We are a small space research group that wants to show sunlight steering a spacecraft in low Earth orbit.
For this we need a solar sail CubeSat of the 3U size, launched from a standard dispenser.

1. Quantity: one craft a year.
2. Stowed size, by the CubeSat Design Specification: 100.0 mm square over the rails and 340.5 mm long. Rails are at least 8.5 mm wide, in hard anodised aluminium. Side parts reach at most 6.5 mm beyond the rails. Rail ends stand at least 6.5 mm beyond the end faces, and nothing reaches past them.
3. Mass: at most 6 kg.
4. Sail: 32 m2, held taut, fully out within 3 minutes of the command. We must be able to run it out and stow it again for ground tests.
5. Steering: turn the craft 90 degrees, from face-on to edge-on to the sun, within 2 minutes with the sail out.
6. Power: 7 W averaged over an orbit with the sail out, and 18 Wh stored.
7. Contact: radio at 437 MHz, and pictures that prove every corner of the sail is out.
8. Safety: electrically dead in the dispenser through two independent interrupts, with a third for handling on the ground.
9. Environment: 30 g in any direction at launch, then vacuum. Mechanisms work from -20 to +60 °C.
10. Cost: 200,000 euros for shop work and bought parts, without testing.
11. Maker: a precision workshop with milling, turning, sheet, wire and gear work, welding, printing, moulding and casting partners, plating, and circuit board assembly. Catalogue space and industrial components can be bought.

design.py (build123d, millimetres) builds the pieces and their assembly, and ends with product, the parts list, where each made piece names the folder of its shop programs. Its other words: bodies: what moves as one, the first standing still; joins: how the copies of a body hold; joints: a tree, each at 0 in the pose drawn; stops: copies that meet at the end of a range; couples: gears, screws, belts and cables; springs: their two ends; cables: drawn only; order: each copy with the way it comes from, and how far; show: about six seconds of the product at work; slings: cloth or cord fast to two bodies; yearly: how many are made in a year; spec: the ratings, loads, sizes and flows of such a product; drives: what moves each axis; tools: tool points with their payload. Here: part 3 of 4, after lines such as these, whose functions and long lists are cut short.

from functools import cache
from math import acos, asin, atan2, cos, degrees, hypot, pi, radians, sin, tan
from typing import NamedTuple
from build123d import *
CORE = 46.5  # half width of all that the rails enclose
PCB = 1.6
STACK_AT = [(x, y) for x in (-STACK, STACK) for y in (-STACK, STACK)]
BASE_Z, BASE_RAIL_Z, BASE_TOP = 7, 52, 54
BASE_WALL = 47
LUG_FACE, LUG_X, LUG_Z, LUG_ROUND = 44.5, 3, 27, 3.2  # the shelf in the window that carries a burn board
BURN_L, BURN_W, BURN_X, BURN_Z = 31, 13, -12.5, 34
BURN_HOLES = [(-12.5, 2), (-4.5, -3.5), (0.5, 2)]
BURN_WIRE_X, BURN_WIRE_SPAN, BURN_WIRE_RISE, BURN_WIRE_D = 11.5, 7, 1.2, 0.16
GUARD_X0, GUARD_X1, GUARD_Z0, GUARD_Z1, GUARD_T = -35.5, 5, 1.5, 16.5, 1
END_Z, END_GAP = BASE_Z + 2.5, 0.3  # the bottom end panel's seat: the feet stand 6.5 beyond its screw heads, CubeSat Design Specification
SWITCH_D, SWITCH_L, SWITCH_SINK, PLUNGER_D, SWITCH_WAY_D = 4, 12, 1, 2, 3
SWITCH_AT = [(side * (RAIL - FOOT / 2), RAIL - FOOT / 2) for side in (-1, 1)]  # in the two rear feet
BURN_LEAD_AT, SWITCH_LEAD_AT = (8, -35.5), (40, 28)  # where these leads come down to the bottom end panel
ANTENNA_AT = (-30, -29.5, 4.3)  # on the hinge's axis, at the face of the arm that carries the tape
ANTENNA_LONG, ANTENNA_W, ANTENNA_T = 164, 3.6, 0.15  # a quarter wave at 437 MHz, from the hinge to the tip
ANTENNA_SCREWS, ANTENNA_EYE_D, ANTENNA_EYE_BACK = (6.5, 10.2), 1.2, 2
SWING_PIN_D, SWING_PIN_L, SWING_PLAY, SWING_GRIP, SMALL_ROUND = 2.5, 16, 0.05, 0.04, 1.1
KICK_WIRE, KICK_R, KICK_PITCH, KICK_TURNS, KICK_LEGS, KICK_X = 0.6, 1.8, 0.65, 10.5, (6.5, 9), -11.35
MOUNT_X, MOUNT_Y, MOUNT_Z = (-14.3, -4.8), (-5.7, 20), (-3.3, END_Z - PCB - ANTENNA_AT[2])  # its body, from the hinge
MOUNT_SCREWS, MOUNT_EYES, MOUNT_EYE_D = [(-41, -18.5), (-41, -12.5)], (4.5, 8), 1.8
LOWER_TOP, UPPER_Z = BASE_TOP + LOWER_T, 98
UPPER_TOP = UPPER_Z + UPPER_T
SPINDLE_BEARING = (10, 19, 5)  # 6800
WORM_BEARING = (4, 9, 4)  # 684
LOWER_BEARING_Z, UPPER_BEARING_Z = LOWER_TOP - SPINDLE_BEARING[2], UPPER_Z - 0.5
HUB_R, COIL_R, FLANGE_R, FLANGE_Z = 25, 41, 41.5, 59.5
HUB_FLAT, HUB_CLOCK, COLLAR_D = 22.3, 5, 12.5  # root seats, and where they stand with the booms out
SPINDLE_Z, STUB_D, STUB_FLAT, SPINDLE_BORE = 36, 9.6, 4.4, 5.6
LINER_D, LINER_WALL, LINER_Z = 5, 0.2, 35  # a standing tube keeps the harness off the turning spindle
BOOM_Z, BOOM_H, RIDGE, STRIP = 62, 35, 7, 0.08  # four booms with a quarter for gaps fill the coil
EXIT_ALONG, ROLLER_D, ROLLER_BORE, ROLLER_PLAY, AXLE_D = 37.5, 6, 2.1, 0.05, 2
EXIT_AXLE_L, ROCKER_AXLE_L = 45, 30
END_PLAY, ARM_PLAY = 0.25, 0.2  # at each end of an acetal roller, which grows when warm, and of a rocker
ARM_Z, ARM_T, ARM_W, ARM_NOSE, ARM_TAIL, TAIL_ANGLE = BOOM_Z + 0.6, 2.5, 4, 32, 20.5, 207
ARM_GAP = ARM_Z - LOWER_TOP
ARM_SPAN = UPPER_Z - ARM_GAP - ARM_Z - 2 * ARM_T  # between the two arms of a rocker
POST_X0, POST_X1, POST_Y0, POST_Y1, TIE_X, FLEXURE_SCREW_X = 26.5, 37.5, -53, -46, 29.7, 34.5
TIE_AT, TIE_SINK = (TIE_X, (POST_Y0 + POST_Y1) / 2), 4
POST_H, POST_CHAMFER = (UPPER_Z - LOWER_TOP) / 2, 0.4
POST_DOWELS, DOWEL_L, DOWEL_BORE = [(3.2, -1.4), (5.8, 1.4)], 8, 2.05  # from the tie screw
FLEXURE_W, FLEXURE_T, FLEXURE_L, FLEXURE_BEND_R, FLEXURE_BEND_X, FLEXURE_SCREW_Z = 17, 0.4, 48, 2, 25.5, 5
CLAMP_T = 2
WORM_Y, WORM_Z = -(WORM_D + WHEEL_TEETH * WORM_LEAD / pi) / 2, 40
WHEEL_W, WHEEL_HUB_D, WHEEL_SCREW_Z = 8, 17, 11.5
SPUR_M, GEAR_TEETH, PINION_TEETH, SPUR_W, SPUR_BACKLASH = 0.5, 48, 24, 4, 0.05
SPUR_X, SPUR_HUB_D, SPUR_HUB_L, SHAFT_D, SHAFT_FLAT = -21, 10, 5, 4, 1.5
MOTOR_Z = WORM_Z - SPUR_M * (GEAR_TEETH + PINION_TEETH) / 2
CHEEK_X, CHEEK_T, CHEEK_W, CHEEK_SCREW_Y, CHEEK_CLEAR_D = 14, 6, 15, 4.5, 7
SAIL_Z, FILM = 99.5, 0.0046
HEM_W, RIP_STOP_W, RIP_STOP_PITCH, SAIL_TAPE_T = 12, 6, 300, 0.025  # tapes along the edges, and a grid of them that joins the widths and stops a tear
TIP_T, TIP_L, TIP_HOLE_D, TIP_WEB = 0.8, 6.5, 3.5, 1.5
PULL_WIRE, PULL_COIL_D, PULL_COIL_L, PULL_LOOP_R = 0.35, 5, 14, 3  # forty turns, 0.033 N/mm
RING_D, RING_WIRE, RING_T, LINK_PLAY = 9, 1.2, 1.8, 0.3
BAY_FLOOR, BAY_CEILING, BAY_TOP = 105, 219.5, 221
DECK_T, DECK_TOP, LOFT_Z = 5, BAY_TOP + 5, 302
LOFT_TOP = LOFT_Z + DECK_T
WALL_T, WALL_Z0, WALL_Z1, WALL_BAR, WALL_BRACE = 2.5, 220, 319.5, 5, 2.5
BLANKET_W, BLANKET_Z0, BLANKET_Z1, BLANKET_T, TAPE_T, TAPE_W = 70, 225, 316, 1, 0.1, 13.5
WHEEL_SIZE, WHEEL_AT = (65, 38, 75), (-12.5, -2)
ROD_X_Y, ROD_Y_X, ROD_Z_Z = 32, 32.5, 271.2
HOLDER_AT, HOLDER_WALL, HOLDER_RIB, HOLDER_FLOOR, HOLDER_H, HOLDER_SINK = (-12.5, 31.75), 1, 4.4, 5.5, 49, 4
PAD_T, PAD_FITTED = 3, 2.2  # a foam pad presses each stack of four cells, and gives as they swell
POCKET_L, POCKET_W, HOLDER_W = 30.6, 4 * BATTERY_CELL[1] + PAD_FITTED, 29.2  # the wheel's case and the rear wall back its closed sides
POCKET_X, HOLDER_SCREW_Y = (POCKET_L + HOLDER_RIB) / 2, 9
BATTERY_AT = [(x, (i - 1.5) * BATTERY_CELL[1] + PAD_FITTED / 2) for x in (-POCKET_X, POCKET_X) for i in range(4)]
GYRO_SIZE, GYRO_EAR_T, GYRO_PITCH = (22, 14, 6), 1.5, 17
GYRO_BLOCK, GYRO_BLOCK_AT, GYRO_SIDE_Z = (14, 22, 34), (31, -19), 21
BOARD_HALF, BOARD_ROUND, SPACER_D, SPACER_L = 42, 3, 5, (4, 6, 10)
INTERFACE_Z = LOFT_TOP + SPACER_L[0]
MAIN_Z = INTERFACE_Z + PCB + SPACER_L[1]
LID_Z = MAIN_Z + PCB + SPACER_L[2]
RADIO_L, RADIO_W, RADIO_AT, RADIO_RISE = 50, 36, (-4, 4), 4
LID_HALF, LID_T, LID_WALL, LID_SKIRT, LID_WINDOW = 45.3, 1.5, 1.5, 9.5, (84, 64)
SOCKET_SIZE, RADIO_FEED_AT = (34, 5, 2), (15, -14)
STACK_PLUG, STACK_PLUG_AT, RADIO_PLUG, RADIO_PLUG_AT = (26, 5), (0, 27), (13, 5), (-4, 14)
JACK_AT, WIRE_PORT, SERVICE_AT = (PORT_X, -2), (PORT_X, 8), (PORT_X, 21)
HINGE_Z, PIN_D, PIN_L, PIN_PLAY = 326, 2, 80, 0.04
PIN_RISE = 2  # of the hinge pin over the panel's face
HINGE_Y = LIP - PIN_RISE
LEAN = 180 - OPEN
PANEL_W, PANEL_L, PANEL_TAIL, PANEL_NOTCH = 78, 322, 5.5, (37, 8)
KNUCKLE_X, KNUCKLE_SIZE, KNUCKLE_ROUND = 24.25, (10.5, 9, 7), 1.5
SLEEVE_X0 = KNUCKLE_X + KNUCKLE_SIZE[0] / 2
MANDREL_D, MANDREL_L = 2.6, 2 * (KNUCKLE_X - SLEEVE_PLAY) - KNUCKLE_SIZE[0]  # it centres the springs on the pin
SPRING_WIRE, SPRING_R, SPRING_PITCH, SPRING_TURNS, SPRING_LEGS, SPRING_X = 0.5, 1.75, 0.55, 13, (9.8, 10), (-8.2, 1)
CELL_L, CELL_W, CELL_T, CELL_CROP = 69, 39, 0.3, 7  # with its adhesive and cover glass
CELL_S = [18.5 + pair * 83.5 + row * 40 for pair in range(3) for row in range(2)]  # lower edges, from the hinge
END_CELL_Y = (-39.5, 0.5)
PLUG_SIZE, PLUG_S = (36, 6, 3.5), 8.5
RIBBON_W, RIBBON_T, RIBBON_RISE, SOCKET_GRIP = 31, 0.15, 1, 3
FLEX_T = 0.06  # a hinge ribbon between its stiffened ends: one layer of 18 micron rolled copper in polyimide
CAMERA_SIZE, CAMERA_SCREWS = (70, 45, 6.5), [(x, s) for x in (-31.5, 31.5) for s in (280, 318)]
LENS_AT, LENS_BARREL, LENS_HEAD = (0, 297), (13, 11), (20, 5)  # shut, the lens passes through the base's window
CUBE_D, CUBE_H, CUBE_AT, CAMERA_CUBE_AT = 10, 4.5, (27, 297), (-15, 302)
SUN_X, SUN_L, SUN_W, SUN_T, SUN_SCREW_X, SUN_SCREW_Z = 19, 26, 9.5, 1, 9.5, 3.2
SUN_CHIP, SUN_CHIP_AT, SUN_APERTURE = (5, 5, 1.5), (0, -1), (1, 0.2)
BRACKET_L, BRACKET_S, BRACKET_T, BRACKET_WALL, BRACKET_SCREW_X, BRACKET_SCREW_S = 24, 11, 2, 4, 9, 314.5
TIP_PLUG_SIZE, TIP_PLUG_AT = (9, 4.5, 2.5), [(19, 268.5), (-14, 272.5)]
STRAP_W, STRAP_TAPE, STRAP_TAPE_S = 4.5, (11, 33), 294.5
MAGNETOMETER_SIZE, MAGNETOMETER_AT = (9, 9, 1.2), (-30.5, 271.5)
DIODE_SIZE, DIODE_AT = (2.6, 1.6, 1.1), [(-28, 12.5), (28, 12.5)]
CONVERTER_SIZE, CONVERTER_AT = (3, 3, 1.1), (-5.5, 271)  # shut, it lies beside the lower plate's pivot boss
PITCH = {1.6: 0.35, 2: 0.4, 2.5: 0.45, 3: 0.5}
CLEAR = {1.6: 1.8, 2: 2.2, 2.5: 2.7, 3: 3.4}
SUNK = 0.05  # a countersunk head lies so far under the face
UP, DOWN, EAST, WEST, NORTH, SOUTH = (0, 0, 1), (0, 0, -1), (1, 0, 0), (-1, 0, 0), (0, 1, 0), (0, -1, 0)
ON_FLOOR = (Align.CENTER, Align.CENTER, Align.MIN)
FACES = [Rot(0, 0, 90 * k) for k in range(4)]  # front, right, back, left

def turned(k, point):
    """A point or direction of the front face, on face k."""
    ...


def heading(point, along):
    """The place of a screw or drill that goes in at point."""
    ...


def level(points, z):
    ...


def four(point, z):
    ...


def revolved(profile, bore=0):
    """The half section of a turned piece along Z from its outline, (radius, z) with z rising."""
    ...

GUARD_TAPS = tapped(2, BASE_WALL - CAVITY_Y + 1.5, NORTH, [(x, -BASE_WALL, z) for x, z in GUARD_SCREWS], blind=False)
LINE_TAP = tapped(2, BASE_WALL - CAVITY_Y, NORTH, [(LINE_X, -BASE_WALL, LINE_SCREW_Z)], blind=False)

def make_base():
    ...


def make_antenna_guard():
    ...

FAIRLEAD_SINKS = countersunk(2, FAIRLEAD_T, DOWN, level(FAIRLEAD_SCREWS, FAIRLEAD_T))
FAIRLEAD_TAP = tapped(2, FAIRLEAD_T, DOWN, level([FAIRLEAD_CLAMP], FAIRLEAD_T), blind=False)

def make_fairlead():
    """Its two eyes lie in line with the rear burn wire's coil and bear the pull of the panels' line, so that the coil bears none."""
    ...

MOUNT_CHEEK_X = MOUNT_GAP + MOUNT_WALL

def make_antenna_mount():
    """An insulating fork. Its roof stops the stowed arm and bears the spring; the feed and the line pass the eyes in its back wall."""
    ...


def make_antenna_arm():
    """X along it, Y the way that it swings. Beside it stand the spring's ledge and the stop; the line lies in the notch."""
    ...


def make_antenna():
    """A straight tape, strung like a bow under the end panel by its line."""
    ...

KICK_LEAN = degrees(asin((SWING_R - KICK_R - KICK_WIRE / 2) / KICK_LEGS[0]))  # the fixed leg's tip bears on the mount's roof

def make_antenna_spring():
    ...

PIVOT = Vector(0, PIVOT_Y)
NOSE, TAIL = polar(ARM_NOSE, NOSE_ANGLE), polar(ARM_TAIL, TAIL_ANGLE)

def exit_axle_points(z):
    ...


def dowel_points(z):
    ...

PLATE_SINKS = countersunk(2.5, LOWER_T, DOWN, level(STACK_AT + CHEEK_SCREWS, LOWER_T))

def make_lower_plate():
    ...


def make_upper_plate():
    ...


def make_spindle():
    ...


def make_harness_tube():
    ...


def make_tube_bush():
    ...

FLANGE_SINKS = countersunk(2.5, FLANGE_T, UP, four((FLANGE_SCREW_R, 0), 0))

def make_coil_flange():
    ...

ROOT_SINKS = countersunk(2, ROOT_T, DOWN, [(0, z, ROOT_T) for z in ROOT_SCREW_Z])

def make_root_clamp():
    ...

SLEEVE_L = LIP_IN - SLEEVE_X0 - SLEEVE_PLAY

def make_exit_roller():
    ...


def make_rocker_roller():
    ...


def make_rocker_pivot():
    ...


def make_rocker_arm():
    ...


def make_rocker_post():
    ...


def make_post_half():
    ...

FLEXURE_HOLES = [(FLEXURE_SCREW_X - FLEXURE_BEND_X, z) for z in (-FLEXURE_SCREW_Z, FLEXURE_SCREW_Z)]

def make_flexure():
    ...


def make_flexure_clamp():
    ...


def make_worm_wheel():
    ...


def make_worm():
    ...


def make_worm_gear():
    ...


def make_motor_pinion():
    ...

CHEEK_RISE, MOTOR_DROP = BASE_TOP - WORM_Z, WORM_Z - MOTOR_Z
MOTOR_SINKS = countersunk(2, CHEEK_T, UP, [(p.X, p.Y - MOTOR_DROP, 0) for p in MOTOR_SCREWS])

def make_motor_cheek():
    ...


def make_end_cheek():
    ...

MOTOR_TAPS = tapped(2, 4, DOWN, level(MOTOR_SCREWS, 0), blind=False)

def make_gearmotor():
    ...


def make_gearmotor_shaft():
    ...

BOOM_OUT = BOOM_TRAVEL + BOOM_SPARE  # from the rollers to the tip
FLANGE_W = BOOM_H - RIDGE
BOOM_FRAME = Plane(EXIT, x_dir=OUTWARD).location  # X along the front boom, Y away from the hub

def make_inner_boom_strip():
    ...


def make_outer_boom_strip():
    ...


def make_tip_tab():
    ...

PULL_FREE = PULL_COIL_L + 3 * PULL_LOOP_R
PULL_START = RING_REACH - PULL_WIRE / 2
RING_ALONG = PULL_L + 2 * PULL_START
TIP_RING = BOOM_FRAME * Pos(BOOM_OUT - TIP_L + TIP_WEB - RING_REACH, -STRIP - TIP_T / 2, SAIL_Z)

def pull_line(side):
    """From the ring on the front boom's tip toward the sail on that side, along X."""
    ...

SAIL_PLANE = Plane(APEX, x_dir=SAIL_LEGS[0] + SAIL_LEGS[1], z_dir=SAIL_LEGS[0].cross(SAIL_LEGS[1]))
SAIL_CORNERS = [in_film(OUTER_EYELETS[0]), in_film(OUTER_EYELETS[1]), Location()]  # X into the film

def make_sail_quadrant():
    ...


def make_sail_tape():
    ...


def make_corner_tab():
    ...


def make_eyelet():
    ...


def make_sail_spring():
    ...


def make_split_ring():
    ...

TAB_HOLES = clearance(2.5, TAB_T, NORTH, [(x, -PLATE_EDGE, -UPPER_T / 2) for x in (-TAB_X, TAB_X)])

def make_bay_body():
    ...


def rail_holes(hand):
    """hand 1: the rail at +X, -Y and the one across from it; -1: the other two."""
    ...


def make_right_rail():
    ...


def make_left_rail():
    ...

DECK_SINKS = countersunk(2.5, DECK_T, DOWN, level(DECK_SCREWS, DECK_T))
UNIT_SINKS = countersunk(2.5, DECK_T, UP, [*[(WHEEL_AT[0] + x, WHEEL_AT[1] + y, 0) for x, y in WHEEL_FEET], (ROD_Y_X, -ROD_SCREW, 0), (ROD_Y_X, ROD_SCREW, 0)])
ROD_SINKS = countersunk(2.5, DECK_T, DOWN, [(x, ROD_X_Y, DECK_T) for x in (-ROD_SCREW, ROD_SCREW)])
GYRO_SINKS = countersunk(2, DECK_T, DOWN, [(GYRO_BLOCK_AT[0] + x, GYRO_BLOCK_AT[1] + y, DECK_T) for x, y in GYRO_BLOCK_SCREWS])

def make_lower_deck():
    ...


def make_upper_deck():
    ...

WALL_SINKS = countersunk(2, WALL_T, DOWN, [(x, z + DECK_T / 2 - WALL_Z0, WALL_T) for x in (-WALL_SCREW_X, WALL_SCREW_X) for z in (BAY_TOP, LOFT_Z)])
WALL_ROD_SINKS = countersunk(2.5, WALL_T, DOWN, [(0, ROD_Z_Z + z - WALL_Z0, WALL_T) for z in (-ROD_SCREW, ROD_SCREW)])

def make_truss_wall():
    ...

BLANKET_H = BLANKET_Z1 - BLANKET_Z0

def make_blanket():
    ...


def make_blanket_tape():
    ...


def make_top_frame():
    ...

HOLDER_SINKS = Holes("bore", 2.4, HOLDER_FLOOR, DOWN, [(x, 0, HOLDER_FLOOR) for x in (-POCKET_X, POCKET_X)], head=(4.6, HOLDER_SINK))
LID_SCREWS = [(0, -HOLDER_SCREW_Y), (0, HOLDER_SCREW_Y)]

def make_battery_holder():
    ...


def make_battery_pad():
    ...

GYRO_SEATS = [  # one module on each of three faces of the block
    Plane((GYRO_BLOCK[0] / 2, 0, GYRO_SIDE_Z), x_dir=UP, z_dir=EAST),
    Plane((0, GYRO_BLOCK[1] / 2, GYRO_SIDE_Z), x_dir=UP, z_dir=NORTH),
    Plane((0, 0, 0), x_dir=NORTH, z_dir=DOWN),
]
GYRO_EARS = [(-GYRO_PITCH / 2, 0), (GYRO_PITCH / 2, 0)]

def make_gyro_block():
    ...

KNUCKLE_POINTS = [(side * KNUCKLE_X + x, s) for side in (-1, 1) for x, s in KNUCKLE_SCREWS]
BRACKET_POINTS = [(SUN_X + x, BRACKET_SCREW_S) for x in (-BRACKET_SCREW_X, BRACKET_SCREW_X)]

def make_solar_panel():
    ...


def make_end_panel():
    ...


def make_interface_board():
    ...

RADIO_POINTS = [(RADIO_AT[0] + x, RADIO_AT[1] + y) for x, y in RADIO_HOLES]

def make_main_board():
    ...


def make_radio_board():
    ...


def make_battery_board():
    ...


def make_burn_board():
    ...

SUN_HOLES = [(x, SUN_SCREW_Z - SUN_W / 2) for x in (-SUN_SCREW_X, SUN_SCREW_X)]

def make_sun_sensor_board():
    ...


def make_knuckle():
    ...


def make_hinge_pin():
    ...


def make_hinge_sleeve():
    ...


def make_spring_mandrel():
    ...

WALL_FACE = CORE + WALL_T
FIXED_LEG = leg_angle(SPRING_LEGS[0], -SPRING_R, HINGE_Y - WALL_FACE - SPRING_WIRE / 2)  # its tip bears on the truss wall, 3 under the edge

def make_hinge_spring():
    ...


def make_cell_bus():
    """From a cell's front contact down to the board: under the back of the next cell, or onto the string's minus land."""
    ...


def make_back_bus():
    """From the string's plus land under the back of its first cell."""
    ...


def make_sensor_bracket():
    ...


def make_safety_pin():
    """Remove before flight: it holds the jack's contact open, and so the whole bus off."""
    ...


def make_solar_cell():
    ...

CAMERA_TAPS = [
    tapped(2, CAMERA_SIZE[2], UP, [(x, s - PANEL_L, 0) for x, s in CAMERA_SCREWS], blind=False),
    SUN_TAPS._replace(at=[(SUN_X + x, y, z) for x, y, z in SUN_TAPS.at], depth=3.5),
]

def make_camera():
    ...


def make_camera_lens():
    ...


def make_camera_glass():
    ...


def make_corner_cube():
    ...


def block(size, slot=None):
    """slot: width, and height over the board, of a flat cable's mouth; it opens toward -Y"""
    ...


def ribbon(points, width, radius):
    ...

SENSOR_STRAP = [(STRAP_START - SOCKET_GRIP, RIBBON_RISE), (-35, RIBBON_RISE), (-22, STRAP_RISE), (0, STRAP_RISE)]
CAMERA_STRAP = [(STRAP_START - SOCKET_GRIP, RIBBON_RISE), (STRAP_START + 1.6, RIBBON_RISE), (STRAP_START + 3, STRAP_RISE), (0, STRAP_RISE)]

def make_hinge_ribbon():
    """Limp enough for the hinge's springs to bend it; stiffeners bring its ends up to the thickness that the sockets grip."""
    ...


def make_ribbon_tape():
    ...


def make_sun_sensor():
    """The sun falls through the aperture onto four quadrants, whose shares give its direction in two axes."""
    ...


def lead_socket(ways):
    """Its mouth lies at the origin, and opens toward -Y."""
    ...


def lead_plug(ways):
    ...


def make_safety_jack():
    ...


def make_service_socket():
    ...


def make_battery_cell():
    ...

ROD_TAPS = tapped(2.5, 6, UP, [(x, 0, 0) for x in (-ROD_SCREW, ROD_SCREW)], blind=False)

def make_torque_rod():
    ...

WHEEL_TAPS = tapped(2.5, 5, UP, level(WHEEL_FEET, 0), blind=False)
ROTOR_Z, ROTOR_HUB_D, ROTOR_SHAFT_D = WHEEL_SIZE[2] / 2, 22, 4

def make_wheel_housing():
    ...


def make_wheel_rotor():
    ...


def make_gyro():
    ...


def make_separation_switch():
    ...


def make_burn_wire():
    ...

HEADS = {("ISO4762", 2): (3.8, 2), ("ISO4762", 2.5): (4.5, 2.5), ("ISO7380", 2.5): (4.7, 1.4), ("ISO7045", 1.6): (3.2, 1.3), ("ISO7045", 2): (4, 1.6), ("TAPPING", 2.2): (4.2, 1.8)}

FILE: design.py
@cache
def screw(name):
    norm, size = name.split()
    d, length = map(float, size.strip("M").split("x"))
    shank = [(0.4 * d, -length), (d / 2, 0.1 * d - length)]
    if norm == "ISO10642":
        outline = shank + [(d / 2, -0.62 * d), (1.12 * d, 0)]
    elif norm == "ISO4026":
        outline = shank + [(d / 2, 0)]
    else:
        across, high = HEADS[norm, d]
        crown = 0.1 if norm == "ISO4762" else 0.55
        outline = shank + [(d / 2, 0), (across / 2, 0), (across / 2, high * (1 - crown)), (across / 2 - high * crown, high)]
    with BuildPart() as part:
        revolve(revolved(outline), Axis.Z)
        with BuildSketch(Plane.XY.offset(outline[-1][1])):
            RegularPolygon(0.28 * d if norm == "ISO4026" else 0.4 * d, 6)
        extrude(amount=-0.45 * d, mode=Mode.SUBTRACT)
    return part.part


@cache
def ring(bore, outside, width):
    with BuildPart() as part:
        Cylinder(outside / 2, width, align=ON_FLOOR)
        if bore:
            Cylinder(bore / 2, width, align=ON_FLOOR, mode=Mode.SUBTRACT)
    return part.part


def inner_ring(bore, outside, width):
    return ring(bore, bore + 0.32 * (outside - bore), width)


def outer_ring(bore, outside, width):
    return ring(bore + 0.37 * (outside - bore), outside, width)


@cache
def hexagon(flats, bore, height):
    with BuildPart() as part:
        with BuildSketch():
            RegularPolygon(flats / 2, 6, major_radius=False)
            Circle(bore / 2, mode=Mode.SUBTRACT)
        extrude(amount=height)
    return part.part


# ================================================================ where each copy stands
FLIP = Rot(180, 0, 0)
UPRIGHT = Rot(90, 0, 0)  # X across the front face, Y up, Z outward


def z_at(z):
    return Pos(0, 0, z)


def each(frames, *places):
    return [frame * place for frame in frames for place in places]


def spots(points, z=0):
    return [Pos(*p) for p in level(points, z)]


def heads(holes, proud=0):
    """The places of the screws in these holes; proud: what lies under their heads."""
    return each(holes.places, z_at(-SUNK if holes.kind == "sink" else proud))


LOWER, UPPER, BAY = z_at(BASE_TOP), z_at(UPPER_Z), z_at(UPPER_TOP)
BOTTOM_PANEL, TOP_PANEL = z_at(END_Z) * Rot(0, 180, 0), z_at(LID_Z + LID_T)
BURN_BOARDS = each(FACES[::2], Pos(BURN_X, -LUG_FACE, BURN_Z) * UPRIGHT)
GUARD = Pos(0, -BASE_WALL, 0) * UPRIGHT
FAIRLEAD = FACES[2] * GUARD
LINE_CLAMPS = LINE_TAP.places + each([FAIRLEAD], *FAIRLEAD_TAP.places)
MOUNT = Pos(ANTENNA_AT)
ALONG_PIN = Plane((0, 0, 0), x_dir=NORTH, z_dir=EAST).location
SWING = MOUNT * Plane((0, 0, 0), x_dir=NORTH, z_dir=WEST).location
SWING_PIN = MOUNT * ALONG_PIN * z_at((MOUNT_X[0] + MOUNT_CHEEK_X - SWING_PIN_L) / 2)
KICK = MOUNT * ALONG_PIN * z_at(KICK_X) * Rot(0, 0, 90 + KICK_LEAN)

SPINDLE = z_at(SPINDLE_Z) * Rot(0, 0, HUB_CLOCK)
COIL_FLANGE = SPINDLE * z_at(FLANGE_Z - SPINDLE_Z)
SPINDLE_BEARINGS = [z_at(LOWER_BEARING_Z), z_at(UPPER_BEARING_Z)]
ROOT_CLAMPS = each(FACES, Rot(0, 0, HUB_CLOCK + 90) * Pos(0, -HUB_FLAT - 2 * STRIP, BOOM_Z) * UPRIGHT)
WORM_LINE = Pos(0, WORM_Y, WORM_Z)
WORM = WORM_LINE * Plane((0, 0, 0), x_dir=NORTH, z_dir=EAST).location
CHEEKS = [WORM_LINE * Plane((side * (CHEEK_X + CHEEK_T), 0, 0), x_dir=(0, -side, 0), z_dir=(-side, 0, 0)).location for side in (-1, 1)]
WORM_BEARINGS = each(CHEEKS, z_at(CHEEK_T - WORM_BEARING[2]))
MOTOR = CHEEKS[0] * Pos(0, -MOTOR_DROP, CHEEK_T) * Rot(0, 180, 0)
SPURS = [Plane((SPUR_X, WORM_Y, z), x_dir=way, z_dir=WEST).location for z, way in ((WORM_Z, UP), (MOTOR_Z, DOWN))]

ROCKERS = each(FACES, Pos(PIVOT))
POST_MIDDLE = LOWER_TOP + POST_H
POSTS = each(FACES, Pos(*TIE_AT, POST_MIDDLE), Pos(*TIE_AT, POST_MIDDLE) * FLIP)
FLEXURES = each(FACES, Pos(FLEXURE_BEND_X, POST_Y1, POST_MIDDLE) * Rot(-90, 0, 0))
BOOMS = each(FACES, z_at(BOOM_Z))
TIPS = each(BOOMS, BOOM_FRAME * Pos(BOOM_OUT - TIP_L, -STRIP, FLANGE_W) * UPRIGHT)
PULLS = each(FACES, pull_line(1), pull_line(-1))
RINGS = each(FACES, TIP_RING, *[pull_line(side) * Pos(RING_ALONG) * UPRIGHT for side in (1, -1)])

SAILS = each(FACES, SAIL_PLANE.location)
CORNERS = each(SAILS, *SAIL_CORNERS)

DECK, LOFT = z_at(BAY_TOP), z_at(LOFT_Z)
RIGHT_RAILS = LEFT_RAILS = each(FACES[::2], BAY)
WALLS = each(FACES, Pos(0, -CORE, WALL_Z0) * UPRIGHT)
BLANKETS = each(FACES, Pos(0, -WALL_FACE, BLANKET_Z0 + BLANKET_H / 2) * UPRIGHT)
WHEEL = Pos(*WHEEL_AT, DECK_TOP)
ROTOR = WHEEL * z_at(ROTOR_Z) * UPRIGHT
RODS = [Pos(0, ROD_X_Y, LOFT_Z) * FLIP, Pos(ROD_Y_X, 0, DECK_TOP) * Rot(0, 0, 90), Plane((0, -CORE, ROD_Z_Z), x_dir=UP, z_dir=NORTH).location]
HOLDER = Pos(*HOLDER_AT, DECK_TOP)
BATTERY = each([HOLDER], *spots(BATTERY_AT, HOLDER_FLOOR))
GYRO_MOUNT = Pos(*GYRO_BLOCK_AT, LOFT_Z - GYRO_BLOCK[2])
GYROS = [GYRO_MOUNT * face.location for face in GYRO_SEATS]
RADIO_Z = MAIN_Z + PCB + RADIO_RISE
STACK_TOP = LID_Z + LID_T + PCB

HINGES = each(FACES, Pos(0, -HINGE_Y, HINGE_Z))
PANELS = each(HINGES, Rot(90 + LEAN, 0, 0) * z_at(-PIN_RISE))  # on the face that looks outward when open
BACKS = each(PANELS, z_at(-PCB) * Rot(0, 180, 0))
PANEL_ENDS = each(PANELS, Pos(0, PANEL_L, 0))
PLAIN, WITH_CAMERA = slice(0, 4, 2), slice(1, 4, 2)
KNUCKLES = each(PANELS, Pos(-KNUCKLE_X), Pos(KNUCKLE_X))
HINGE_SPRINGS = each(HINGES, *[ALONG_PIN * z_at(x) * Rot(0, 0, FIXED_LEG) for x in SPRING_X])
BOTH_SIDES = [side for pair in zip(PANELS, BACKS) for side in pair]
LONG_CELLS = each(BOTH_SIDES, *[Pos(0, s) for s in CELL_S])
END_CELLS = each([BOTTOM_PANEL, TOP_PANEL], *[Pos(0, y, PCB) for y in END_CELL_Y])
SUN_BOARDS = each(PANEL_ENDS, Pos(SUN_X, 0, SUN_W / 2) * Rot(-90, 0, 180))
LENSES = each(PANELS[WITH_CAMERA], Pos(*LENS_AT, CAMERA_SIZE[2]))


def mouth(x, y, z, facing):
    """The place of a lead's socket on a board at z."""
    return Plane((x, y, z), x_dir=turned(1, facing)).location


# Leads by their job: the ways of the plug, and its sockets. The contacts of a lead that is threaded through a bore go into their housing afterwards.
INTERFACE_TOP, SOCKET_ROW_X, SOCKET_ROW_Y = INTERFACE_Z + PCB, 28, -19
LEADS = {
    "Battery": (11, [mouth(SOCKET_ROW_X, 21.5, INTERFACE_TOP, EAST)]),
    "Gyro": (9, [mouth(SOCKET_ROW_X, 4, INTERFACE_TOP, EAST)]),
    "Rod": (2, [mouth(-24, 27.5, INTERFACE_TOP, NORTH), mouth(SOCKET_ROW_X, -9.5, INTERFACE_TOP, EAST), mouth(-9.5, SOCKET_ROW_Y, INTERFACE_TOP, SOUTH)]),
    "Wheel": (4, [mouth(-30, 3, INTERFACE_TOP, NORTH)]),
    "Motor": (8, [mouth(27, -33, INTERFACE_TOP, WEST)]),
    "Base": (10, [mouth(15, SOCKET_ROW_Y, INTERFACE_TOP, SOUTH), mouth(-0.7, 10, END_Z, SOUTH)]),
    "Burn": (5, each(FACES[::2], mouth(BURN_LEAD_AT[0] + 7, BURN_LEAD_AT[1], END_Z, WEST))),
    "Switch": (2, [mouth(side * (SWITCH_LEAD_AT[0] - 7), SWITCH_LEAD_AT[1], END_Z, (side, 0, 0)) for side in (-1, 1)]),
    "Top": (4, [mouth(30, WIRE_PORT[1], MAIN_Z + PCB, EAST)]),
}


def sockets(job):
    ways, places = LEADS[job]
    return copies(lead_socket(ways), places)


def plugs(job):
    ways, places = LEADS[job]
    return copies(lead_plug(ways), places)


def from_behind(points):
    return [heading((x, s, SUNK - PCB), UP) for x, s in points]


def copies(shape, places):
    return [place * shape for place in places]


def chips(size, *middles):
    return copies(block(size), each(PANELS, *[Pos(x, s - size[1] / 2) for x, s in middles]))


# Screws by their job: standard name and places. Against the launch's shaking, each is set with thread locker or staked with epoxy.
FASTENERS = {
    "Plate screw": ("ISO10642 M2.5x10", each([LOWER], *heads(PLATE_SINKS))),
    "End panel screw": ("ISO7380 M2.5x6", each([BOTTOM_PANEL], *spots(STACK_AT, PCB))),
    "Burn board screw": ("ISO7045 M2x5", each(BURN_BOARDS, *spots(BURN_HOLES, PCB))),
    "Guard screw": ("ISO7045 M2x5", heads(GUARD_TAPS, GUARD_T)),
    "Mount screw": ("ISO7045 M2x8", spots(MOUNT_SCREWS, END_Z)),
    "Antenna screw": ("ISO7045 M1.6x4", each([MOUNT], *[heading((ANTENNA_T, y, 0), WEST) for y in ANTENNA_SCREWS])),
    "Fairlead screw": ("ISO10642 M2x8", each([FAIRLEAD], *heads(FAIRLEAD_SINKS))),
    "Line screw": ("ISO7045 M2x4", each(LINE_CLAMPS, z_at(0.3))),
    "Motor screw": ("ISO10642 M2x8", each(CHEEKS[:1], *heads(MOTOR_SINKS))),
    "Gear set screw": ("ISO4026 M2x3", each(SPURS, heading((SHAFT_FLAT + 3, 0, SPUR_W + SPUR_HUB_L / 2), WEST))),
    "Wheel set screw": ("ISO4026 M3x4", each([SPINDLE], heading((0, STUB_FLAT + 4, WHEEL_SCREW_Z), SOUTH))),
    "Flange screw": ("ISO10642 M2.5x6", each([COIL_FLANGE], *heads(FLANGE_SINKS))),
    "Root screw": ("ISO10642 M2x6", each(ROOT_CLAMPS, *heads(ROOT_SINKS))),
    "Rocker screw": ("ISO7045 M2x6", each(ROCKERS, Pos(TAIL) * z_at(ARM_Z) * FLIP, Pos(TAIL) * z_at(UPPER_Z - ARM_GAP))),
    "Flexure screw": ("ISO4762 M2x8", each(FLEXURES, *spots(FLEXURE_HOLES, FLEXURE_T + CLAMP_T))),
    "Tie screw": ("ISO4762 M2.5x45", spots(four(TIE_AT, 0), UPPER_TOP - TIE_SINK)),
    "Bay screw": ("ISO7380 M2.5x8", each(each(FACES, BAY), *heads(TAB_HOLES, 0.5))),
    "Rail screw": ("ISO10642 M2.5x8", each(RIGHT_RAILS, *heads(rail_holes(1)[0]), *heads(rail_holes(-1)[0]))),
    "Loft screw": ("ISO10642 M2x8", each(RIGHT_RAILS, *heads(rail_holes(1)[1]), *heads(rail_holes(-1)[1]))),
    "Deck screw": ("ISO10642 M2.5x10", each([DECK], *heads(DECK_SINKS))),
    "Unit screw": ("ISO10642 M2.5x8", each([DECK], *heads(UNIT_SINKS)) + each([LOFT], *heads(ROD_SINKS))),
    "Rod screw": ("ISO10642 M2.5x6", each(WALLS[:1], *heads(WALL_ROD_SINKS))),
    "Wall screw": ("ISO10642 M2x6", each(WALLS, *heads(WALL_SINKS))),
    "Holder screw": ("ISO7045 M2x6", each([HOLDER], *heads(HOLDER_SINKS, -HOLDER_SINK))),
    "Battery board screw": ("TAPPING 2.2x6.5", each([HOLDER], *spots(LID_SCREWS, HOLDER_H + PCB))),
    "Block screw": ("ISO10642 M2x10", each([LOFT], *heads(GYRO_SINKS))),
    "Gyro screw": ("ISO4762 M2x5", each(GYROS, *spots(GYRO_EARS, GYRO_EAR_T))),
    "Radio screw": ("ISO7045 M2x10", spots(RADIO_POINTS, RADIO_Z + PCB)),
    "Stack screw": ("ISO7380 M2.5x30", spots(STACK_AT, STACK_TOP + 0.5)),
    "Knuckle screw": ("ISO10642 M2x8", each(PANELS, *from_behind(KNUCKLE_POINTS))),
    "Pin set screw": ("ISO4026 M2x4", each(KNUCKLES, z_at(PIN_RISE + (PIN_D - PIN_PLAY) / 2 + 4))),
    "Camera screw": ("ISO10642 M2x6", each(PANELS[WITH_CAMERA], *from_behind(CAMERA_SCREWS))),
    "Bracket screw": ("ISO10642 M2x6", each(PANELS[PLAIN], *from_behind(BRACKET_POINTS))),
    "Sensor screw": ("ISO7045 M1.6x4", each(SUN_BOARDS, *spots(SUN_HOLES, SUN_T))),
}


def screws(job):
    name, places = FASTENERS[job]
    return copies(screw(name), places)


NUT = hexagon(4, 2, 1.6)  # ISO 4032 M2
WASHER = ring(2.7, 6, 0.5)  # ISO 7089 M2.5
SMALL_WASHER = ring(2.2, 5, 0.3)  # ISO 7089 M2

if __name__ == "__main__":
    assembly = Compound(children=[
        Location() * make_base(),  # Base-1
        *copies(make_end_panel(), [BOTTOM_PANEL, TOP_PANEL]),  # End panel
        *copies(make_solar_cell(), END_CELLS),  # End cell
        *copies(make_separation_switch(), spots(SWITCH_AT, SWITCH_SINK)),  # Separation switch
        *copies(make_burn_board(), BURN_BOARDS),  # Burn board
        *copies(make_burn_wire(), each(BURN_BOARDS, Pos(BURN_WIRE_X, 0, PCB + BURN_WIRE_D / 2 - 0.02))),  # Burn wire
        GUARD * make_antenna_guard(),  # Antenna guard-1
        MOUNT * make_antenna_mount(),  # Antenna mount-1
        SWING_PIN * ring(0, SWING_PIN_D, SWING_PIN_L),  # Antenna pin-1
        SWING * make_antenna_arm(),  # Antenna arm-1
        KICK * make_antenna_spring(),  # Antenna spring-1
        MOUNT * make_antenna(),  # Antenna-1
        FAIRLEAD * make_fairlead(),  # Fairlead-1
        *copies(SMALL_WASHER, LINE_CLAMPS),  # Line washer
        *copies(make_inner_boom_strip(), BOOMS),  # Inner boom strip
        *copies(make_outer_boom_strip(), BOOMS),  # Outer boom strip
        LOWER * make_lower_plate(),  # Lower plate-1
        UPPER * make_upper_plate(),  # Upper plate-1
        *copies(outer_ring(*SPINDLE_BEARING), SPINDLE_BEARINGS),  # Spindle bearing outer ring
        *copies(inner_ring(*SPINDLE_BEARING), SPINDLE_BEARINGS),  # Spindle bearing inner ring
        SPINDLE * make_spindle(),  # Spindle-1
        COIL_FLANGE * make_coil_flange(),  # Coil flange-1
        *copies(make_root_clamp(), ROOT_CLAMPS),  # Root clamp
        SPINDLE * make_worm_wheel(),  # Worm wheel-1
        WORM * make_worm(),  # Worm-1
        CHEEKS[0] * make_motor_cheek(),  # Motor cheek-1
        CHEEKS[1] * make_end_cheek(),  # End cheek-1
        *copies(outer_ring(*WORM_BEARING), WORM_BEARINGS),  # Worm bearing outer ring
        *copies(inner_ring(*WORM_BEARING), WORM_BEARINGS),  # Worm bearing inner ring
        SPURS[0] * make_worm_gear(),  # Worm spur gear-1
        SPURS[1] * make_motor_pinion(),  # Motor pinion-1
        MOTOR * make_gearmotor(),  # Gearmotor-1
        MOTOR * make_gearmotor_shaft(),  # Gearmotor shaft-1
        *copies(ring(0, AXLE_D, EXIT_AXLE_L), spots(exit_axle_points(0), BASE_TOP + 1)),  # Exit axle
        *copies(make_exit_roller(), spots(exit_axle_points(0), LOWER_TOP + END_PLAY)),  # Exit roller
        *copies(make_rocker_pivot(), each(ROCKERS, z_at(LOWER_TOP), z_at(UPPER_Z) * FLIP)),  # Rocker pivot
        *copies(make_rocker_arm(), each(ROCKERS, z_at(ARM_Z), z_at(ARM_Z + ARM_T + ARM_SPAN))),  # Rocker arm
        *copies(make_rocker_post(), each(ROCKERS, Pos(TAIL) * z_at(ARM_Z + ARM_T))),  # Rocker post
        *copies(ring(0, AXLE_D, ROCKER_AXLE_L), each(ROCKERS, Pos(NOSE) * z_at(POST_MIDDLE - ROCKER_AXLE_L / 2))),  # Rocker axle
        *copies(make_rocker_roller(), each(ROCKERS, Pos(NOSE) * z_at(ARM_Z + ARM_T + END_PLAY))),  # Rocker roller
        *copies(make_post_half(), POSTS),  # Post half
        *copies(ring(0, AXLE_D, DOWEL_L), spots(dowel_points(0), LOWER_TOP - DOWEL_L / 2)),  # Post dowel
        *copies(make_flexure(), FLEXURES),  # Flexure
        *copies(make_flexure_clamp(), each(FLEXURES, z_at(FLEXURE_T))),  # Flexure clamp
        *copies(make_tip_tab(), TIPS),  # Tip tab
        *copies(make_sail_spring(), each(PULLS, Pos(PULL_START))),  # Sail spring
        *copies(make_split_ring(), RINGS),  # Split ring
        *copies(make_corner_tab(), CORNERS),  # Sail corner tab
        *copies(make_eyelet(), CORNERS),  # Eyelet
        *copies(make_sail_quadrant(), each(SAILS, z_at(-FILM - SAIL_TAPE_T))),  # Sail quadrant
        *copies(make_sail_tape(), each(SAILS, z_at(-SAIL_TAPE_T))),  # Sail tape
        BAY * make_bay_body(),  # Bay body-1
        BAY * make_tube_bush(),  # Tube bush-1
        z_at(LINER_Z) * make_harness_tube(),  # Harness tube-1
        *copies(WASHER, each(each(FACES, BAY), *heads(TAB_HOLES))),  # Bay washer
        *copies(make_right_rail(), RIGHT_RAILS),  # Right rail
        *copies(make_left_rail(), LEFT_RAILS),  # Left rail
        DECK * make_lower_deck(),  # Lower deck-1
        LOFT * make_upper_deck(),  # Upper deck-1
        *copies(make_truss_wall(), WALLS),  # Truss wall
        *copies(make_blanket(), BLANKETS),  # Blanket
        *copies(make_blanket_tape(), each(BLANKETS, z_at(BLANKET_T))),  # Blanket tape
        WHEEL * make_wheel_housing(),  # Momentum wheel housing-1
        ROTOR * make_wheel_rotor(),  # Momentum wheel rotor-1
        *copies(make_torque_rod(), RODS),  # Torque rod
        HOLDER * make_battery_holder(),  # Battery holder-1
        *copies(make_battery_cell(), BATTERY),  # Battery cell
        *copies(make_battery_pad(), each([HOLDER], *[Pos(x, PAD_T - POCKET_W / 2, HOLDER_FLOOR) * UPRIGHT for x in (-POCKET_X, POCKET_X)])),  # Battery pad
        HOLDER * z_at(HOLDER_H) * make_battery_board(),  # Battery board-1
        GYRO_MOUNT * make_gyro_block(),  # Gyro block-1
        *copies(make_gyro(), GYROS),  # Gyro
        *copies(ring(CLEAR[2.5], SPACER_D, SPACER_L[0]), spots(STACK_AT, LOFT_TOP)),  # Short spacer
        z_at(INTERFACE_Z) * make_interface_board(),  # Interface board-1
        *copies(ring(CLEAR[2.5], SPACER_D, SPACER_L[1]), spots(STACK_AT, INTERFACE_Z + PCB)),  # Middle spacer
        Pos(*STACK_PLUG_AT, INTERFACE_Z + PCB) * block((*STACK_PLUG, SPACER_L[1])),  # Stack connector-1
        z_at(MAIN_Z) * make_main_board(),  # Main board-1
        *copies(block(SOCKET_SIZE, (RIBBON_W, RIBBON_RISE)), each(FACES, Pos(0, -BOARD_HALF, MAIN_Z) * Rot(0, 180, 0))),  # Ribbon socket
        *copies(ring(CLEAR[2], 4, RADIO_RISE), spots(RADIO_POINTS, MAIN_Z + PCB)),  # Radio spacer
        Pos(*RADIO_PLUG_AT, MAIN_Z + PCB) * block((*RADIO_PLUG, RADIO_RISE)),  # Radio connector-1
        Pos(*RADIO_AT, RADIO_Z) * make_radio_board(),  # Radio board-1
        *copies(NUT, spots(RADIO_POINTS, MAIN_Z - 1.6)),  # Radio nut
        *copies(ring(CLEAR[2.5], SPACER_D, SPACER_L[2]), spots(STACK_AT, MAIN_Z + PCB)),  # Long spacer
        z_at(LID_Z) * make_top_frame(),  # Top frame-1
        *copies(WASHER, spots(STACK_AT, STACK_TOP)),  # Stack washer
        Pos(*JACK_AT, MAIN_Z + PCB) * make_safety_jack(),  # Safety jack-1
        Pos(*JACK_AT, STACK_TOP) * make_safety_pin(),  # Safety pin-1
        Pos(*SERVICE_AT, MAIN_Z + PCB) * make_service_socket(),  # Service socket-1
        *sockets("Battery"),  # Battery socket
        *plugs("Battery"),  # Battery plug
        *sockets("Gyro"),  # Gyro socket
        *plugs("Gyro"),  # Gyro plug
        *sockets("Rod"),  # Rod socket
        *plugs("Rod"),  # Rod plug
        *sockets("Wheel"),  # Wheel socket
        *plugs("Wheel"),  # Wheel plug
        *sockets("Motor"),  # Motor socket
        *plugs("Motor"),  # Motor plug
        *sockets("Base"),  # Base socket
        *plugs("Base"),  # Base plug
        *sockets("Burn"),  # Burn socket
        *plugs("Burn"),  # Burn plug
        *sockets("Switch"),  # Switch socket
        *plugs("Switch"),  # Switch plug
        *sockets("Top"),  # Top socket
        *plugs("Top"),  # Top plug
        *copies(make_solar_panel(), each(PANELS, z_at(-PCB))),  # Solar panel
        *copies(make_solar_cell(), LONG_CELLS),  # Solar cell
        *copies(make_cell_bus(), each(LONG_CELLS + END_CELLS, Pos(0, CELL_W))),  # Cell bus
        *copies(make_back_bus(), (LONG_CELLS + END_CELLS)[::2]),  # Back bus
        *copies(make_knuckle(), KNUCKLES),  # Knuckle
        *copies(make_hinge_pin(), each(HINGES, ALONG_PIN * z_at(-PIN_L / 2))),  # Hinge pin
        *copies(make_hinge_sleeve(), each(HINGES, ALONG_PIN * z_at(SLEEVE_X0), ALONG_PIN * z_at(-SLEEVE_X0 - SLEEVE_L))),  # Hinge sleeve
        *copies(make_spring_mandrel(), each(HINGES, ALONG_PIN * z_at(-MANDREL_L / 2))),  # Spring mandrel
        *copies(make_hinge_spring(), HINGE_SPRINGS),  # Hinge spring
        *copies(block(PLUG_SIZE, (RIBBON_W, RIBBON_RISE)), each(PANELS, Pos(0, PLUG_S))),  # Panel socket
        *copies(make_hinge_ribbon(), HINGES),  # Hinge ribbon
        *copies(block(TIP_PLUG_SIZE, (STRAP_W, RIBBON_RISE)), each(PANELS, *[Location((x, s + TIP_PLUG_SIZE[1]), 180) for x, s in TIP_PLUG_AT])),  # Tip socket
        *chips(MAGNETOMETER_SIZE, MAGNETOMETER_AT),  # Magnetometer
        *chips(CONVERTER_SIZE, CONVERTER_AT),  # Sun converter
        *chips(DIODE_SIZE, *DIODE_AT),  # Blocking diode
        *copies(make_sensor_bracket(), each(PANEL_ENDS[PLAIN], Pos(SUN_X))),  # Sensor bracket
        *copies(NUT, each(PANELS[PLAIN], *spots(BRACKET_POINTS, BRACKET_T))),  # Bracket nut
        *copies(make_sun_sensor_board(), SUN_BOARDS),  # Sun sensor board
        *copies(make_sun_sensor(), each(SUN_BOARDS, Pos(*SUN_CHIP_AT, SUN_T))),  # Sun sensor
        *copies(ribbon(SENSOR_STRAP, STRAP_W, 6), each(PANEL_ENDS[PLAIN], Pos(SUN_X))),  # Sensor ribbon
        *copies(ribbon(CAMERA_STRAP, STRAP_W, 1), each(PANEL_ENDS[WITH_CAMERA], Pos(SUN_X))),  # Camera ribbon
        *copies(make_ribbon_tape(), each(PANELS[WITH_CAMERA], Pos(SUN_X, STRAP_TAPE_S, CAMERA_SIZE[2] + RIBBON_T))),  # Ribbon tape
        *copies(make_camera(), PANEL_ENDS[WITH_CAMERA]),  # Camera
        *copies(make_camera_lens(), LENSES),  # Camera lens
        *copies(make_camera_glass(), each(LENSES, z_at(LENS_BARREL[1] + LENS_HEAD[1]))),  # Camera glass
        *copies(make_corner_cube(), [frame * (Pos(*CAMERA_CUBE_AT, CAMERA_SIZE[2]) if k % 2 else Pos(*CUBE_AT)) for k, frame in enumerate(PANELS)]),  # Corner cube
        *screws("Plate screw"),  # Plate screw
        *screws("End panel screw"),  # End panel screw
        *screws("Burn board screw"),  # Burn board screw
        *screws("Guard screw"),  # Guard screw
        *screws("Mount screw"),  # Mount screw
        *screws("Antenna screw"),  # Antenna screw
        *screws("Fairlead screw"),  # Fairlead screw
        *screws("Line screw"),  # Line screw
        *screws("Motor screw"),  # Motor screw
        *screws("Gear set screw"),  # Gear set screw
        *screws("Wheel set screw"),  # Wheel set screw
        *screws("Flange screw"),  # Flange screw
        *screws("Root screw"),  # Root screw
        *screws("Rocker screw"),  # Rocker screw
        *screws("Flexure screw"),  # Flexure screw
        *screws("Tie screw"),  # Tie screw
        *screws("Bay screw"),  # Bay screw
        *screws("Rail screw"),  # Rail screw
        *screws("Loft screw"),  # Loft screw
        *screws("Deck screw"),  # Deck screw
        *screws("Unit screw"),  # Unit screw
        *screws("Rod screw"),  # Rod screw
        *screws("Wall screw"),  # Wall screw
        *screws("Holder screw"),  # Holder screw
        *screws("Battery board screw"),  # Battery board screw
        *screws("Block screw"),  # Block screw
        *screws("Gyro screw"),  # Gyro screw
        *screws("Radio screw"),  # Radio screw
        *screws("Stack screw"),  # Stack screw
        *screws("Knuckle screw"),  # Knuckle screw
        *screws("Pin set screw"),  # Pin set screw
        *screws("Camera screw"),  # Camera screw
        *screws("Bracket screw"),  # Bracket screw
        *screws("Sensor screw"),  # Sensor screw
    ])


# ================================================================ product
def made(name, material, finish, **more):
    return {name: {"folder": name.lower().replace(" ", "_"), "material": material, "finish": finish, **more}}


def bought(name, what, material=None, finish=None, grams=None, **more):
    given = {"material": material, "finish": finish, "grams": grams}
    return {name: {"bought": what, **{key: value for key, value in given.items() if value}, **more}}


def female(*groups):
    return [{"male": False, "d": h.d, "pitch": PITCH[h.d], "from": list(Vector(p)), "to": list(Vector(p) + Vector(h.along) * h.depth)} for h in groups for p in h.at]


def some(name, *numbers):
    return [f"{name}-{n}" for n in numbers]


def every(name, count=None):
    return some(name, *range(1, (count or len(FASTENERS[name][1])) + 1))


def share(name, k, count=1):
    """The copies of a piece on face, boom or panel k, when each has count of them."""
    return some(name, *range(k * count + 1, (k + 1) * count + 1))


def one(name, k):
    return f"{name}-{k + 1}"


def put(names, way=None, travel=20, **more):
    return {"put": names, **({"from": [round(v, 5) for v in Vector(way)], "travel": travel} if way else {}), **more}


def drive_in(job, numbers=None, travel=None):
    """Steps for these screws, each along its own axis."""
    name, places = FASTENERS[job]
    ways = {}
    for n in numbers or range(1, len(places) + 1):
        ways.setdefault(tuple(round(v, 5) + 0 for v in Plane(places[n - 1]).z_dir), []).append(f"{job}-{n}")
    return [put(names, way, travel or float(name.split("x")[1]) + 1) for way, names in ways.items()]

def run(k, count):
    return range(k * count + 1, (k + 1) * count + 1)


def group(name, *parts):
    return {"group": name, "steps": list(parts)}


AL, HARD_AL, STAINLESS, SPRING_STEEL = "aluminium 6061-T6", "aluminium 7075-T6", "stainless steel 303", "stainless spring steel 301"
BLACK, GOLD, PALE_GOLD, AMBER = "#1c1c1e anodised aluminium", "#b98a45 anodised aluminium", "#b9a66c anodised aluminium", "#e0a010 plastic"
MOTOR_NAME = "brushless DC motor 20 mm with Hall sensors and 18:1 gearhead, vacuum grease, 8 V 6 W, 0.064 N m at 620 rpm, 0.08 N m peak"
WHEEL_NAME = "momentum wheel 75 x 65 x 38, 0.05 N m s, brushless motor with driver, 8 V 2 W"
CAMERA_NAME = "camera module 2 MP with 185 degree fisheye lens, 3.3 V 0.4 W"
CELL_NAME = "triple-junction solar cell 69 x 39 with cover glass and bypass diode, 2.4 V 1 W"
SIDES = range(4)

PIECES = {
    **made("Base", AL, BLACK),
    **made("Antenna guard", AL, BLACK),
    **made("Antenna mount", "acetal (POM)", "black plastic"),
    **made("Antenna", SPRING_STEEL, "stainless steel", flexible=True),
    **made("Antenna arm", "phosphor bronze", "bronze"),
    **made("Antenna spring", SPRING_STEEL, "stainless steel", flexible=True),
    **made("Fairlead", AL, BLACK),
    **made("Safety pin", "acetal (POM)", "red plastic"),
    **made("Lower plate", AL, PALE_GOLD),
    **made("Upper plate", AL, GOLD),
    **made("Spindle", HARD_AL, "aluminium"),
    **made("Coil flange", AL, "aluminium"),
    **made("Root clamp", "stainless steel 304", "stainless steel"),
    **made("Worm wheel", "phosphor bronze", "bronze"),
    **made("Worm", STAINLESS, "stainless steel"),
    **made("Motor cheek", AL, "aluminium"),
    **made("End cheek", AL, "aluminium"),
    **made("Worm spur gear", "phosphor bronze", "bronze"),
    **made("Motor pinion", STAINLESS, "stainless steel"),
    **made("Exit roller", "acetal (POM)", "black plastic"),
    **made("Rocker roller", "acetal (POM)", "black plastic"),
    **made("Rocker pivot", STAINLESS, "stainless steel"),
    **made("Rocker arm", HARD_AL, PALE_GOLD),
    **made("Rocker post", STAINLESS, "stainless steel"),
    **made("Post half", AL, PALE_GOLD),
    **made("Flexure", SPRING_STEEL, "stainless steel", flexible=True),
    **made("Flexure clamp", "stainless steel 304", "stainless steel"),
    **made("Inner boom strip", SPRING_STEEL, "#9a8f78 polished steel", flexible=True, set=True),
    **made("Outer boom strip", SPRING_STEEL, "#9a8f78 polished steel", flexible=True, set=True),
    **made("Tip tab", "stainless steel 304", "stainless steel"),
    **made("Harness tube", "stainless steel 304", "stainless steel"),
    **made("Tube bush", AL, "aluminium"),
    **made("Sail quadrant", "PET", "aluminium", flexible=True),
    **made("Sail corner tab", "PET", "#b8640a plastic", flexible=True),
    **made("Bay body", AL, GOLD),
    **made("Right rail", AL, BLACK),
    **made("Left rail", AL, BLACK),
    **made("Lower deck", AL, PALE_GOLD),
    **made("Upper deck", AL, PALE_GOLD),
    **made("Truss wall", AL, PALE_GOLD),
    **made("Blanket", "PET", "aluminium"),
    **made("Blanket tape", "PET", AMBER, flexible=True),
    **made("Ribbon tape", "PET", AMBER, flexible=True),
    **made("Top frame", AL, BLACK),
    **made("Battery holder", "PA12", "dark grey plastic"),
    **made("Battery pad", "foam", "grey foam"),
    **made("Gyro block", AL, "aluminium"),
    **made("Knuckle", HARD_AL, "aluminium"),
    **made("Hinge pin", "stainless steel 420", "stainless steel"),
    **made("Hinge sleeve", STAINLESS, "stainless steel"),
    **made("Spring mandrel", "stainless steel 304", "stainless steel"),
    **made("Hinge spring", SPRING_STEEL, "stainless steel", flexible=True),
    **made("Cell bus", "copper", "gold", flexible=True),
    **made("Back bus", "copper", "gold", flexible=True),
    **made("Sensor bracket", AL, "aluminium"),
    **made("Solar panel", "FR4", "#26272a plastic"),
    **made("End panel", "FR4", "#26272a plastic"),
    **{key: value for name in ("Main", "Radio", "Interface", "Battery", "Sun sensor") for key, value in made(f"{name} board", "FR4", "green plastic").items()},
    **made("Burn board", "FR4", "#26272a plastic"),
    **bought("Spindle bearing outer ring", "BEARING 6800"),
    **bought("Spindle bearing inner ring", "BEARING 6800"),
    **bought("Worm bearing outer ring", "BEARING 684"),
    **bought("Worm bearing inner ring", "BEARING 684"),
    **bought("Gearmotor", MOTOR_NAME, "steel", "blackened steel", 78, threads=female(MOTOR_TAPS)),
    **bought("Gearmotor shaft", MOTOR_NAME, "steel", "steel", 2.5),
    **bought("Momentum wheel housing", WHEEL_NAME, "aluminium", "aluminium", 100, threads=female(WHEEL_TAPS)),
    **bought("Momentum wheel rotor", WHEEL_NAME, "stainless steel", "stainless steel", 120),
    **bought("Torque rod", "magnetic torque rod 90 x 22, 27 ohm, 8 V, 1 A m2", "copper", "copper", 150, threads=female(ROD_TAPS)),
    **bought("Gyro", "single-axis MEMS rate gyro module, 3.3 V", "aluminium", "dark grey paint", 3),
    **bought("Battery cell", "lithium polymer pouch cell 603040, 3.7 V, 700 mAh, solder tabs", "foil pouch, lithium polymer", "silver foil", 15),
    **bought("Solar cell", CELL_NAME, "glass", "#0c0d18 plastic", 2.2),
    **bought("End cell", CELL_NAME, "glass", "#0c0d18 plastic", 2.2),
    **bought("Camera", CAMERA_NAME, "aluminium", "aluminium", 38, threads=female(*CAMERA_TAPS)),
    **bought("Camera lens", CAMERA_NAME, "aluminium", "chrome", 9),
    **bought("Camera glass", CAMERA_NAME, "glass", "#15100c plastic", 0.6),
    **bought("Corner cube", "corner cube retroreflector 10 mm", "glass", "clear", 0.8),
    **bought("Magnetometer", "three-axis magnetometer chip with thermometer, 3.3 V", "epoxy", "black plastic", 0.2),
    **bought("Sun converter", "ADS1015 four-channel analogue-to-digital converter chip, VSSOP-10, 3.3 V", "epoxy", "black plastic"),
    **bought("Blocking diode", "PMEG3020 Schottky diode, SOD-123F, 30 V 2 A", "epoxy", "black plastic"),
    **bought("Sun sensor", "two-axis sun angle sensor chip, quadrant photodiode behind an aperture, 150 degree field, 3.3 V", "epoxy", "black plastic", 0.1),
    **bought("Separation switch", "miniature plunger switch 4 x 12 with leads, normally closed, 2 mm travel, 20 mA 24 V", "stainless steel", "stainless steel", 1),
    **bought("Safety jack", "upright board jack socket 2.5 mm with break contact, 0.5 A 30 V", "PA6", "black plastic", 0.7),
    **bought("Service socket", "keyed raised box header 2 x 6, 1.27 pitch, 1 A a way", "PA6", "black plastic", 0.7),
    **{key: value for job, (ways, _) in LEADS.items() for key, value in bought(f"{job} socket", f"JST GH side-entry board socket {ways} way, 1 A a way", "PA6", "#ddd8c8 plastic").items()},
    **{key: value for job, (ways, _) in LEADS.items() for key, value in bought(f"{job} plug", f"JST GH keyed latching plug {ways} way with crimp contacts, 1 A a way", "PA6", "white plastic").items()},
    **bought("Sail tape", f"aluminised polyester adhesive tape {SAIL_TAPE_T} thick, {HEM_W} and {RIP_STOP_W} wide, laid from the roll", "PET", "#c8c6c0 plastic", flexible=True),
    **bought("Burn wire", "nichrome wire coil 0.16 x 1.8 x 4, 3.5 ohm", "steel", "steel", flexible=True),
    **bought("Panel socket", "push-in flat cable socket 30 way, 1.0 pitch, 1 A a way", "PA6", "#ddd8c8 plastic", 1),
    **bought("Ribbon socket", "low push-in flat cable socket 30 way, 1.0 pitch, 1 A a way", "PA6", "#ddd8c8 plastic", 0.5),
    **bought("Stack connector", "board-to-board connector pair 2 x 10, 2.54 pitch, 6 high, 3 A a way", "PA6", "black plastic", 1.5),
    **bought("Radio connector", "board-to-board connector pair 2 x 5, 2.54 pitch, 4 high, 3 A a way", "PA6", "black plastic", 0.6),
    **bought("Tip socket", "push-in flat cable socket 8 way, 0.5 pitch", "PA6", "#ddd8c8 plastic", 0.15),
    **bought("Hinge ribbon", f"flat flexible cable 30 way, 1.0 pitch, single-layer polyimide {FLEX_T} thick, stiffened ends", "PET", "#c87814 plastic", flexible=True),
    **bought("Sensor ribbon", "flat flexible cable 8 way, 0.5 pitch, 50 long, polyimide", "PET", "#d89020 plastic", flexible=True),
    **bought("Camera ribbon", "flat flexible cable 8 way, 0.5 pitch, 55 long, polyimide", "PET", "#d89020 plastic", flexible=True),
    **bought("Sail spring", f"extension spring {PULL_WIRE} x {PULL_COIL_D}, {PULL_FREE} free over crossed loops, 0.033 N/mm, stainless", "stainless steel", "stainless steel"),
    **bought("Split ring", f"split ring {RING_D}, stainless", "stainless steel", "stainless steel"),
    **bought("Eyelet", "eyelet with washer 5 mm, rim 9.5, nickel-plated brass", "brass", "nickel"),
    **bought("Exit axle", f"ISO2338 {AXLE_D}x{EXIT_AXLE_L}"),
    **bought("Rocker axle", f"ISO2338 {AXLE_D}x{ROCKER_AXLE_L}"),
    **bought("Post dowel", f"ISO2338 {AXLE_D}x{DOWEL_L}"),
    **bought("Antenna pin", f"ISO2338 {SWING_PIN_D}x{SWING_PIN_L}"),
    **{key: value for name, length in zip(("Short", "Middle", "Long"), SPACER_L) for key, value in bought(f"{name} spacer", f"aluminium spacer 2.7 x 5 x {length}", "aluminium", "aluminium").items()},
    **bought("Radio spacer", "aluminium spacer 2.2 x 4 x 4", "aluminium", "aluminium"),
    **{name: {"bought": "ISO4032 M2", "finish": "stainless steel"} for name in ("Radio nut", "Bracket nut")},
    **{name: {"bought": "ISO7089 M2.5", "finish": "stainless steel"} for name in ("Bay washer", "Stack washer")},
    **{job: {"bought": name, "finish": "stainless steel"} for job, (name, _) in FASTENERS.items()},
    **bought("Line screw", FASTENERS["Line screw"][0], finish="blackened steel"),
    **bought("Line washer", "ISO7089 M2", finish="blackened steel"),
}


def tip_fittings(k):
    half = k // 2
    if k % 2:
        return [one(name, half) for name in ("Camera", "Camera lens", "Camera glass", "Camera ribbon", "Ribbon tape")] + share("Camera screw", half, 4)
    return [one("Sensor bracket", half), one("Sensor ribbon", half), *share("Bracket screw", half, 2), *share("Bracket nut", half, 2)]


def on_side(k, counts):
    return [name for piece, count in counts.items() for name in share(piece, k, count)]


def outer_corners(k):
    """The numbers of the two sail corners that boom k carries."""
    return 3 * k + 1, 3 * ((k - 1) % 4) + 2


PANEL_PARTS = {"Panel socket": 1, "Tip socket": 2, "Magnetometer": 1, "Sun converter": 1, "Blocking diode": 2}  # soldered to each panel

BODIES = {
    "frame": ["Base-1"],
    "spindle": ["Spindle-1", "Coil flange-1", *every("Flange screw"), "Worm wheel-1", "Wheel set screw-1", *every("Spindle bearing inner ring", 2), *every("Root clamp", 4), *every("Root screw")],
    "worm": ["Worm-1", "Worm spur gear-1", "Gear set screw-1", *every("Worm bearing inner ring", 2)],
    "motor shaft": ["Gearmotor shaft-1", "Motor pinion-1", "Gear set screw-2"],
    "momentum wheel": ["Momentum wheel rotor-1"],
    "antenna": ["Antenna arm-1", "Antenna-1", *every("Antenna screw")],
    "safety pin": ["Safety pin-1"],
    **{f"boom {k + 1}": on_side(k, {"Inner boom strip": 1, "Outer boom strip": 1, "Tip tab": 1, "Sail spring": 2, "Split ring": 3, "Sail quadrant": 1, "Sail tape": 1}) + [f"{name}-{n}" for name in ("Eyelet", "Sail corner tab") for n in outer_corners(k)] for k in SIDES},
    **{f"rocker {k + 1}": on_side(k, {"Rocker arm": 2, "Rocker post": 1, "Rocker axle": 1, "Rocker roller": 1, "Rocker screw": 2}) for k in SIDES},
    **{
        f"panel {k + 1}": tip_fittings(k)
        + on_side(k, {"Solar panel": 1, "Solar cell": 12, "Cell bus": 12, "Back bus": 6, "Knuckle": 2, "Knuckle screw": 4, "Pin set screw": 2, "Hinge pin": 1, "Hinge sleeve": 2})
        + on_side(k, {**PANEL_PARTS, "Spring mandrel": 1, "Sun sensor board": 1, "Sun sensor": 1, "Sensor screw": 2, "Corner cube": 1})
        for k in SIDES
    },
}
